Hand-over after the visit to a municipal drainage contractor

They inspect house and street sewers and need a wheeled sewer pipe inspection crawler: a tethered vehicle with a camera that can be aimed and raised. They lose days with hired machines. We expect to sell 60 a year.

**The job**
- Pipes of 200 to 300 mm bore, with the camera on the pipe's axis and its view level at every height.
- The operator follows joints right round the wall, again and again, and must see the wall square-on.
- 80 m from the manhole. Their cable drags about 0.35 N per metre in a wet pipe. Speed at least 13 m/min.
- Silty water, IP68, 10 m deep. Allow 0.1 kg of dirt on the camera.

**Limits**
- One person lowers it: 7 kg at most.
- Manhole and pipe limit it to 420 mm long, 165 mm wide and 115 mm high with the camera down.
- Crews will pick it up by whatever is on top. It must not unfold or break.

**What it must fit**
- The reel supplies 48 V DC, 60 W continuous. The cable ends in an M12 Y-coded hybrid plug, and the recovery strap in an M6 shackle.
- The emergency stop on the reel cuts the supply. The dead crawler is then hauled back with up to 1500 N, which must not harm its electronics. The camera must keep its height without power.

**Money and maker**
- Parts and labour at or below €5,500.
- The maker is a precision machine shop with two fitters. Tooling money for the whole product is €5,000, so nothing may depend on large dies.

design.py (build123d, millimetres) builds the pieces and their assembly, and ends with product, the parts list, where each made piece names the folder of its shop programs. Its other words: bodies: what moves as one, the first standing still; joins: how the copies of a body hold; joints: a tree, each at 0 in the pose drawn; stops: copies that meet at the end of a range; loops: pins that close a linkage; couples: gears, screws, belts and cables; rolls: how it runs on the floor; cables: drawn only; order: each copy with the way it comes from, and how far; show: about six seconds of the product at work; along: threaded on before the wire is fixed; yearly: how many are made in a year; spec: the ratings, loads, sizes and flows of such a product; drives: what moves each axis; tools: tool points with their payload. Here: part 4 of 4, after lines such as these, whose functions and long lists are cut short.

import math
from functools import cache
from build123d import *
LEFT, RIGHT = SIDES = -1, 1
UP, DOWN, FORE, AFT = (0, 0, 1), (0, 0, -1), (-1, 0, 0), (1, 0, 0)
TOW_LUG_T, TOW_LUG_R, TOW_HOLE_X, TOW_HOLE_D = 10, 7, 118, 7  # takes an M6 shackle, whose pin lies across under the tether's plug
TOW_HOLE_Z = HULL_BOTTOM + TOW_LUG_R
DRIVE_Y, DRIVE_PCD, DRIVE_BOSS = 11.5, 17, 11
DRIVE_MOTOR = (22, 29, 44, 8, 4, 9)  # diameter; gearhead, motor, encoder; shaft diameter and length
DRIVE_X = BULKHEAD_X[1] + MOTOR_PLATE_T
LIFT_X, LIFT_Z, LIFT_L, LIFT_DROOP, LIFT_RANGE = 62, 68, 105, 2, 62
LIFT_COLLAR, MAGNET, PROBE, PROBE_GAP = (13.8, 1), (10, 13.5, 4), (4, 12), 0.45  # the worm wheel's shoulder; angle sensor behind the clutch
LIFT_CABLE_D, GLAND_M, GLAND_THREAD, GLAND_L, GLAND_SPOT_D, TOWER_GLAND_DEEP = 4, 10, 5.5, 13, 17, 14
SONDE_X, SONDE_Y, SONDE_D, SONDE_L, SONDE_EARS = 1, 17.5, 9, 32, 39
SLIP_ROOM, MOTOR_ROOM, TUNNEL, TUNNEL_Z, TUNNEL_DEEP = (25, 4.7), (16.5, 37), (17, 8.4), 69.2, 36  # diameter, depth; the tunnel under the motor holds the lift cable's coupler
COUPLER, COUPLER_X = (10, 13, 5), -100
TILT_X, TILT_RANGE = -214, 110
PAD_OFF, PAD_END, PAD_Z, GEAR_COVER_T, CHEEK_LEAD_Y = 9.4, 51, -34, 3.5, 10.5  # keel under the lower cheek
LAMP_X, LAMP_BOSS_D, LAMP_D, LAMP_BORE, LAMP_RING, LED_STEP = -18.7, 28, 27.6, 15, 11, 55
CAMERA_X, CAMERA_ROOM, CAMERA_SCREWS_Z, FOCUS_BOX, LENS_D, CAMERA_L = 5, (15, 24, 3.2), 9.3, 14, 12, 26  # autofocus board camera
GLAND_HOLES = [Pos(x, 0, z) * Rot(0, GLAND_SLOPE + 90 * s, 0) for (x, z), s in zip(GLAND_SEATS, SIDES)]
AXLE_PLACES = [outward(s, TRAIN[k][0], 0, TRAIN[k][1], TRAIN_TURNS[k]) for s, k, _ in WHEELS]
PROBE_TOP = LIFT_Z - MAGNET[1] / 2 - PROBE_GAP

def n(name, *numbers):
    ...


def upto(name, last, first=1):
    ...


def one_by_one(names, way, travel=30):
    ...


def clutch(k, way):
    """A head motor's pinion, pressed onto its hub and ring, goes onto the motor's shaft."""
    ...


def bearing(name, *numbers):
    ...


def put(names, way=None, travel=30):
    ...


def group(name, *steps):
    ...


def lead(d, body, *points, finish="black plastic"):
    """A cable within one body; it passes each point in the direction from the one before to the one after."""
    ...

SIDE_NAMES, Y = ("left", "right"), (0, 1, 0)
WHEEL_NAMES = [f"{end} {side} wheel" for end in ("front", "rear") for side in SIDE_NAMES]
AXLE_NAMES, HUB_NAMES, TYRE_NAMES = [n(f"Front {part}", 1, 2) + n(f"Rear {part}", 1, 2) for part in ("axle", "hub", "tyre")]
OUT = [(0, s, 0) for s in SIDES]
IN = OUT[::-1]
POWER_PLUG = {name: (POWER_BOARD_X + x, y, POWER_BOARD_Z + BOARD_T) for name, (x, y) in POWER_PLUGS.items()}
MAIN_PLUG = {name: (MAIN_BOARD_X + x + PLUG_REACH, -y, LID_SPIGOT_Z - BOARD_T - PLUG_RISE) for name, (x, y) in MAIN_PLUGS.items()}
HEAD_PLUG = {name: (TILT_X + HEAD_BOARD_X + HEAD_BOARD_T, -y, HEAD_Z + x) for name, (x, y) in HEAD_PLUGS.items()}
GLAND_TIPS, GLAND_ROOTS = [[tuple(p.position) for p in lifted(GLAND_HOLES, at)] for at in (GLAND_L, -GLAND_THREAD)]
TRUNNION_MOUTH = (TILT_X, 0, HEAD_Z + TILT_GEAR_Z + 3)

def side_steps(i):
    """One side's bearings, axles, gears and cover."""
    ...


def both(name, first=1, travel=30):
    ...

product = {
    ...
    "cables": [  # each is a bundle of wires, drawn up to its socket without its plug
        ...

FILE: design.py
        lead(3, "hull", MAIN_PLUG["link"], (-24, -10.5, 50.8), (-14, -17, 51), (10, -19, 51.5), (60, -18, 52), (79, -17.5, 52), (88, -17.5, 43), (79, -17.5, 34.5), (71, -15.5, 34.5), (65.5, -14, 29.5), POWER_PLUG["link"], finish="grey plastic"),
        lead(2, "hull", (-17, -7.4, 47.5), (-8, -10.4, 46.5), (15, -11, 46.3), (28, -18, 46), (40, -21.5, 46), (58, -21.5, 46), (64.5, -21.5, 39.5), (58, -21.5, 33), (48, -20, 35), (38, -9, 36.5), (32, -2, 33.5), POWER_PLUG["lift"]),
        *[lead(2.5, "hull", (DRIVE_X + sum(DRIVE_MOTOR[1:4]), s * DRIVE_Y, 35), (34, s * 12.5, 35.5), (42, s * 14.5, 32.5), POWER_PLUG[side]) for s, side in zip(SIDES, SIDE_NAMES)],
        lead(1.5, "hull", (-15, SONDE_Y, 46.8), (-22, 15.5, 47.5), (-36, 13.4, 48), MAIN_PLUG["sonde"]),
        lead(1, "hull", (LIFT_X, -11.5, PROBE_TOP - PROBE[1]), (LIFT_X, -11.5, 43), (LIFT_X - 0.5, -11.5, 38.3), (57, -11.5, 36.8), (40, -13, 37.4), (31, -14, 41), (22, -14, 48), (-20, -13.5, 47.6), (-36, -11.4, 48), MAIN_PLUG["probe"]),
        lead(2.2, "hull", MAIN_PLUG["head"], (-12, 10.8, 51), (14, 10.8, 51), (22, 10.8, 51.7), (29, 10, 56.5), (34, 7.5, 60.3), (40, 3.5, 62), (42.8, 1.2, 67), (41, 0.6, 72), GLAND_ROOTS[0]),
        lead(1.5, "hull", MAIN_PLUG["rotation"], (-37, -1, 48), (-27, 6.5, 47.3), (-18, 10.4, 47), (14, 10.4, 47.5), (24, 10, 50.5), (30, 7.3, 56), (34, 4.5, 60), (40, 0.5, 62), (42.8, -1.2, 67), (41, -0.8, 72), GLAND_ROOTS[0]),
        {"d": LIFT_CABLE_D, "finish": "black rubber", "through": [  # drag-chain cable of 18 cores, for bends of 4 diameters; 92 long between the glands, it bends to no less than 5 over the whole lift
            [body, list(p), list(GLAND_HOLES[0].z_axis.direction)] for body, p in zip(["hull"] * 2 + ["upper body"] * 2, (GLAND_ROOTS[0], *GLAND_TIPS, GLAND_ROOTS[1]))]},
        lead(2, "upper body", GLAND_ROOTS[1], (-78, 2.5, 85.5), (-83, 6, 83.7), (-87, 7.1, 79.5), (-90.5, 4.5, 74), (-94, 1, 70.3), (COUPLER_X, 0, TUNNEL_Z), (-106, 0, 68.8), (-112, 0, 66.5)),
        lead(1.2, "upper body", (-83, -5.2, 78), (-90, -6.7, 77.5), (-100, -4.2, 74), (-106, -4, 73.2), (-109.3, -3, 71), (-105, -2.5, 68.5)),
        lead(1.8, "head", (-139.5, 0, 62), (-142, 3, 64), (-143.5, 0, 67.3), (-145, -5.3, 62), (-146.5, 0, 56.7), (-148, 5.3, 62), (-151, 2, 64.5), (-155, 0, 62), HEAD_PLUG["neck"]),  # one turn of slack, to plug the head in
        lead(1.5, "head", HEAD_PLUG["tilt"], (-154, 0.5, 67.5), (-150.5, 4, 66), (-154, 8, 63.5), (-161, CHEEK_LEAD_Y, 63.2), (-167, CHEEK_LEAD_Y, 64), (-172, 9.5, 68), (-173, 5.5, 70.5)),
        lead(1.7, "head", HEAD_PLUG["camera"], (-154, 0.5, 56.5), (-150.5, 4, 58), (-154, 8, 60.5), (-161, CHEEK_LEAD_Y, 60.8), (-167, CHEEK_LEAD_Y, 60), (-172.3, CHEEK_LEAD_Y, 53), (-173, CHEEK_LEAD_Y, 42),
             (-173, CHEEK_LEAD_Y, 31.5), (-178, CHEEK_LEAD_Y, 26.8), (-201, CHEEK_LEAD_Y, 26.8), (-210.5, 3, 26.8), TRUNNION_MOUTH),
        # Loose PTFE wires take the tilt's twist, in the trunnion and the camera's room.
        lead(1.4, "camera", TRUNNION_MOUTH, (TILT_X, 0, 48), (TILT_X + 0.5, 3, 52.5), (TILT_X + CAMERA_X - 2, 5, 54)),
        lead(1, "camera", TRUNNION_MOUTH, (TILT_X - 1.1, 0, 48), (TILT_X - 5, 1, 52), (TILT_X + LAMP_X, 5, 52.3), finish="red plastic")],
    "order": [
        put("Hull-1"), *side_steps(0), *side_steps(1),
        group("drive", put("Motor bulkhead-1"),
              *[step for k in (1, 2) for step in (
                  group(f"pinion shaft {k}", put(f"Pinion shaft-{k}"), *one_by_one([bearing("Pinion bearing", k), f"Pinion spacer-{k}", bearing("Pinion bearing", k + 2)], AFT)), put(f"@pinion shaft {k}", AFT))],
              put(upto("Bevel pinion", 2), FORE),
              group("drive motors", put("Motor plate-1"), put(upto("Drive motor", 2) + upto("Drive motor shaft", 2), AFT), put(upto("Drive motor screw", 6), FORE)),
              put("@drive motors", AFT), put(upto("Motor plate screw", 2), AFT, 90)),
        {"put": ["@drive"], "path": [[10, 0, 0], [0, 0, 45]]}, put("Bulkhead dowel-1", UP, 45), put(upto("Bulkhead screw", 2), UP, 45),
        put("Power board-1", UP, 45), put(upto("Board screw", 4), UP, 45), put("Tether socket-1", AFT),

        group("lid", put("Lid-1"), put("Lift stop-1", OUT[0], 40), put("Worm wheel-1", DOWN, 40),
              group("lift shaft", put("Lift shaft-1"), put("Clutch ring-1", OUT[1], 55), put("Lift magnet-1", OUT[0], 40)), put("@lift shaft", OUT[0], 80),
              *[step for i in (0, 1) for step in one_by_one([bearing("Lift bearing", i + 1), *n("Lift seal", 2 * i + 1, 2 * i + 2)], OUT[i])],
              group("worm drive", put("Worm block-1"), put("Lift probe-1", UP),
                    group("worm", put("Worm-1"), put(bearing("Worm bearing", 1), FORE), put(bearing("Worm bearing", 2), AFT)), put("@worm", AFT, 50),
                    *one_by_one(["Worm shim-1", "Worm plate-2", n("Worm plate screw", 3, 4)], AFT),
                    group("lift motor", put(["Lift motor-1", "Lift motor shaft-1"]), put("Worm plate-1", AFT), put(n("Motor screw", 1, 2), AFT)), put("@lift motor", FORE),
                    put(n("Worm plate screw", 1, 2), FORE, 10)),
              put("@worm drive", DOWN), put(upto("Block screw", 4), DOWN),
              put(["Main board-1", "Sonde-1"], DOWN), put(upto("Board screw", 10, 5), DOWN), put("Cable gland-1", GLAND_HOLES[0].z_axis.direction), put("Fill valve-1", UP), put("Lid seal-1", DOWN)),
        put("@lid", UP, 60), put(upto("Lid screw", 8), UP),
        *[step for i, side in enumerate(SIDE_NAMES) for step in (
            group(f"{side} link", put(f"Lift link-{i + 1}"), put(f"Link bush-{i + 1}", IN[i], 10)), put(f"@{side} link", OUT[i]),
            group(f"{side} guide", put(f"Guide link-{i + 1}"), put(n("Link bush", i + 3, i + 5), IN[i], 10)), put(f"@{side} guide", UP))],
        *both("Link drum"), *both("Drum screw"), *both("Link pin", 3),
        group("neck", put("Neck housing-1"), put(bearing("Neck bearing", 2), AFT), *one_by_one([bearing("Neck bearing", 1), *upto("Neck seal", 2)], FORE),
              put("Neck joint seal-1", AFT), put("Fill valve-2", DOWN), put("Neck spindle-1", FORE, 45),
              {"put": ["Neck key-1"], "path": [[0, 0, 3], [20, 0, 0]]}, put("Neck gear-1", AFT), put("Neck circlip-1", AFT),
              group("carrier", put("Carrier-1"), put("Cable gland-2", GLAND_HOLES[1].z_axis.direction, 50), put("Lead coupler-1", FORE),
                    group("neck plate", put("Neck plate-1"), put(["Slip ring-1", "Slip ring rotor-1"], AFT, 35), put(upto("Slip ring screw", 3), AFT),
                          put(["Head motor-1", "Head motor shaft-1"], AFT), put(n("Motor screw", 3, 4), FORE), *clutch(1, FORE)),
                    put("@neck plate", FORE, 45), put(upto("Neck plate screw", 2), FORE)),
              put("@carrier", AFT, 35), put(upto("Neck screw", 2) + upto("Chin screw", 2), AFT, 20), put("Rotor bush-1", FORE),
              group("head",
                    group("cheek", put("Lower cheek-1"), *one_by_one([bearing("Tilt bearing", 1), *upto("Tilt seal", 2), [*upto("Cheek dowel", 2), "Lead bush-1"]], UP), put("Tilt idler pin-1", DOWN),
                          put(["Head motor-2", "Head motor shaft-2"], UP), put(n("Motor screw", 5, 6), DOWN), *clutch(2, DOWN),
                          group("camera", put("Camera ball-1"), put("Trunnion seal-1", DOWN), put("Trunnion-1", DOWN), put("Top pin-1", UP),
                                *one_by_one(["Camera-1", n("Camera screw", 1, 2), "Lamp board-1", n("Camera screw", 3, 4), "Window seal-1"], FORE),
                                group("bezel", put("Bezel-1"), put(["Window-1", *upto("Lamp window", 6)], FORE)), put("@bezel", FORE), put(upto("Bezel screw", 4), FORE)),
                          put("@camera", UP), group("tilt gear", put("Tilt gear-1"), put("Stop pin-1", UP)), put("@tilt gear", DOWN), put("Tilt idler-1", DOWN)),
                    put("@cheek"),
                    group("shell", put("Head shell-1"), put("Top bush-1", DOWN), put("Cheek seal-1", DOWN)), put("@shell", UP, 50),
                    put("Gear cover seal-1", DOWN), put("Gear cover-1", DOWN), put(upto("Cheek screw", 4) + upto("Keel screw", 4), DOWN),
                    *one_by_one(["Head board-1", upto("Head board screw", 2), "Flange seal-1"], AFT)),
              put("@head", FORE), put(upto("Flange screw", 4), AFT, 12)),  # on site, the head is turned to bring each pair of screws under the neck
        put("@neck", UP, 60), *both("Link pin", 1), *both("Link pin", 5),
        put("Upper body-1", UP, 45), *both("Side bar"), *[put(n("Bar screw", 2 * i + 1, 2 * i + 2), OUT[i]) for i in (0, 1)],
        put(upto("Hub key", 2), UP, 10),
        *[put(f"Hub key-{i + 1}", [round(v, 3) for v in AXLE_PLACES[i].x_axis.direction], 10) for i in (2, 3)],
        *[step for i in range(4) for step in (
            group(WHEEL_NAMES[i], put(HUB_NAMES[i]), put(TYRE_NAMES[i], OUT[i % 2])), put(f"@{WHEEL_NAMES[i]}", OUT[i % 2]), put(f"Wheel washer-{i + 1}", OUT[i % 2]), put(f"Wheel screw-{i + 1}", OUT[i % 2]))]],
    "show": [
        {"light": True, "seconds": 0.3},
        {"move": {"roll": 260}, "seconds": 1.5},
        {"move": {"lift": 55}, "seconds": 1.3},
        {"move": {"camera tilt": 90}, "seconds": 0.8},
        {"move": {"head rotation": 360}, "seconds": 2},
        {"move": {"camera tilt": 0, "lift": 0}, "seconds": 1.2}],
    "spec": {"grams": 6400, "volts": 48, "watts": 60, "ip": 68, "size": [369, 146, 102],
             "loads": [{"on": "Hull-1", "newtons": 1500, "way": list(AFT), "at": [TOW_HOLE_X, 0, TOW_HOLE_Z]}]},
}
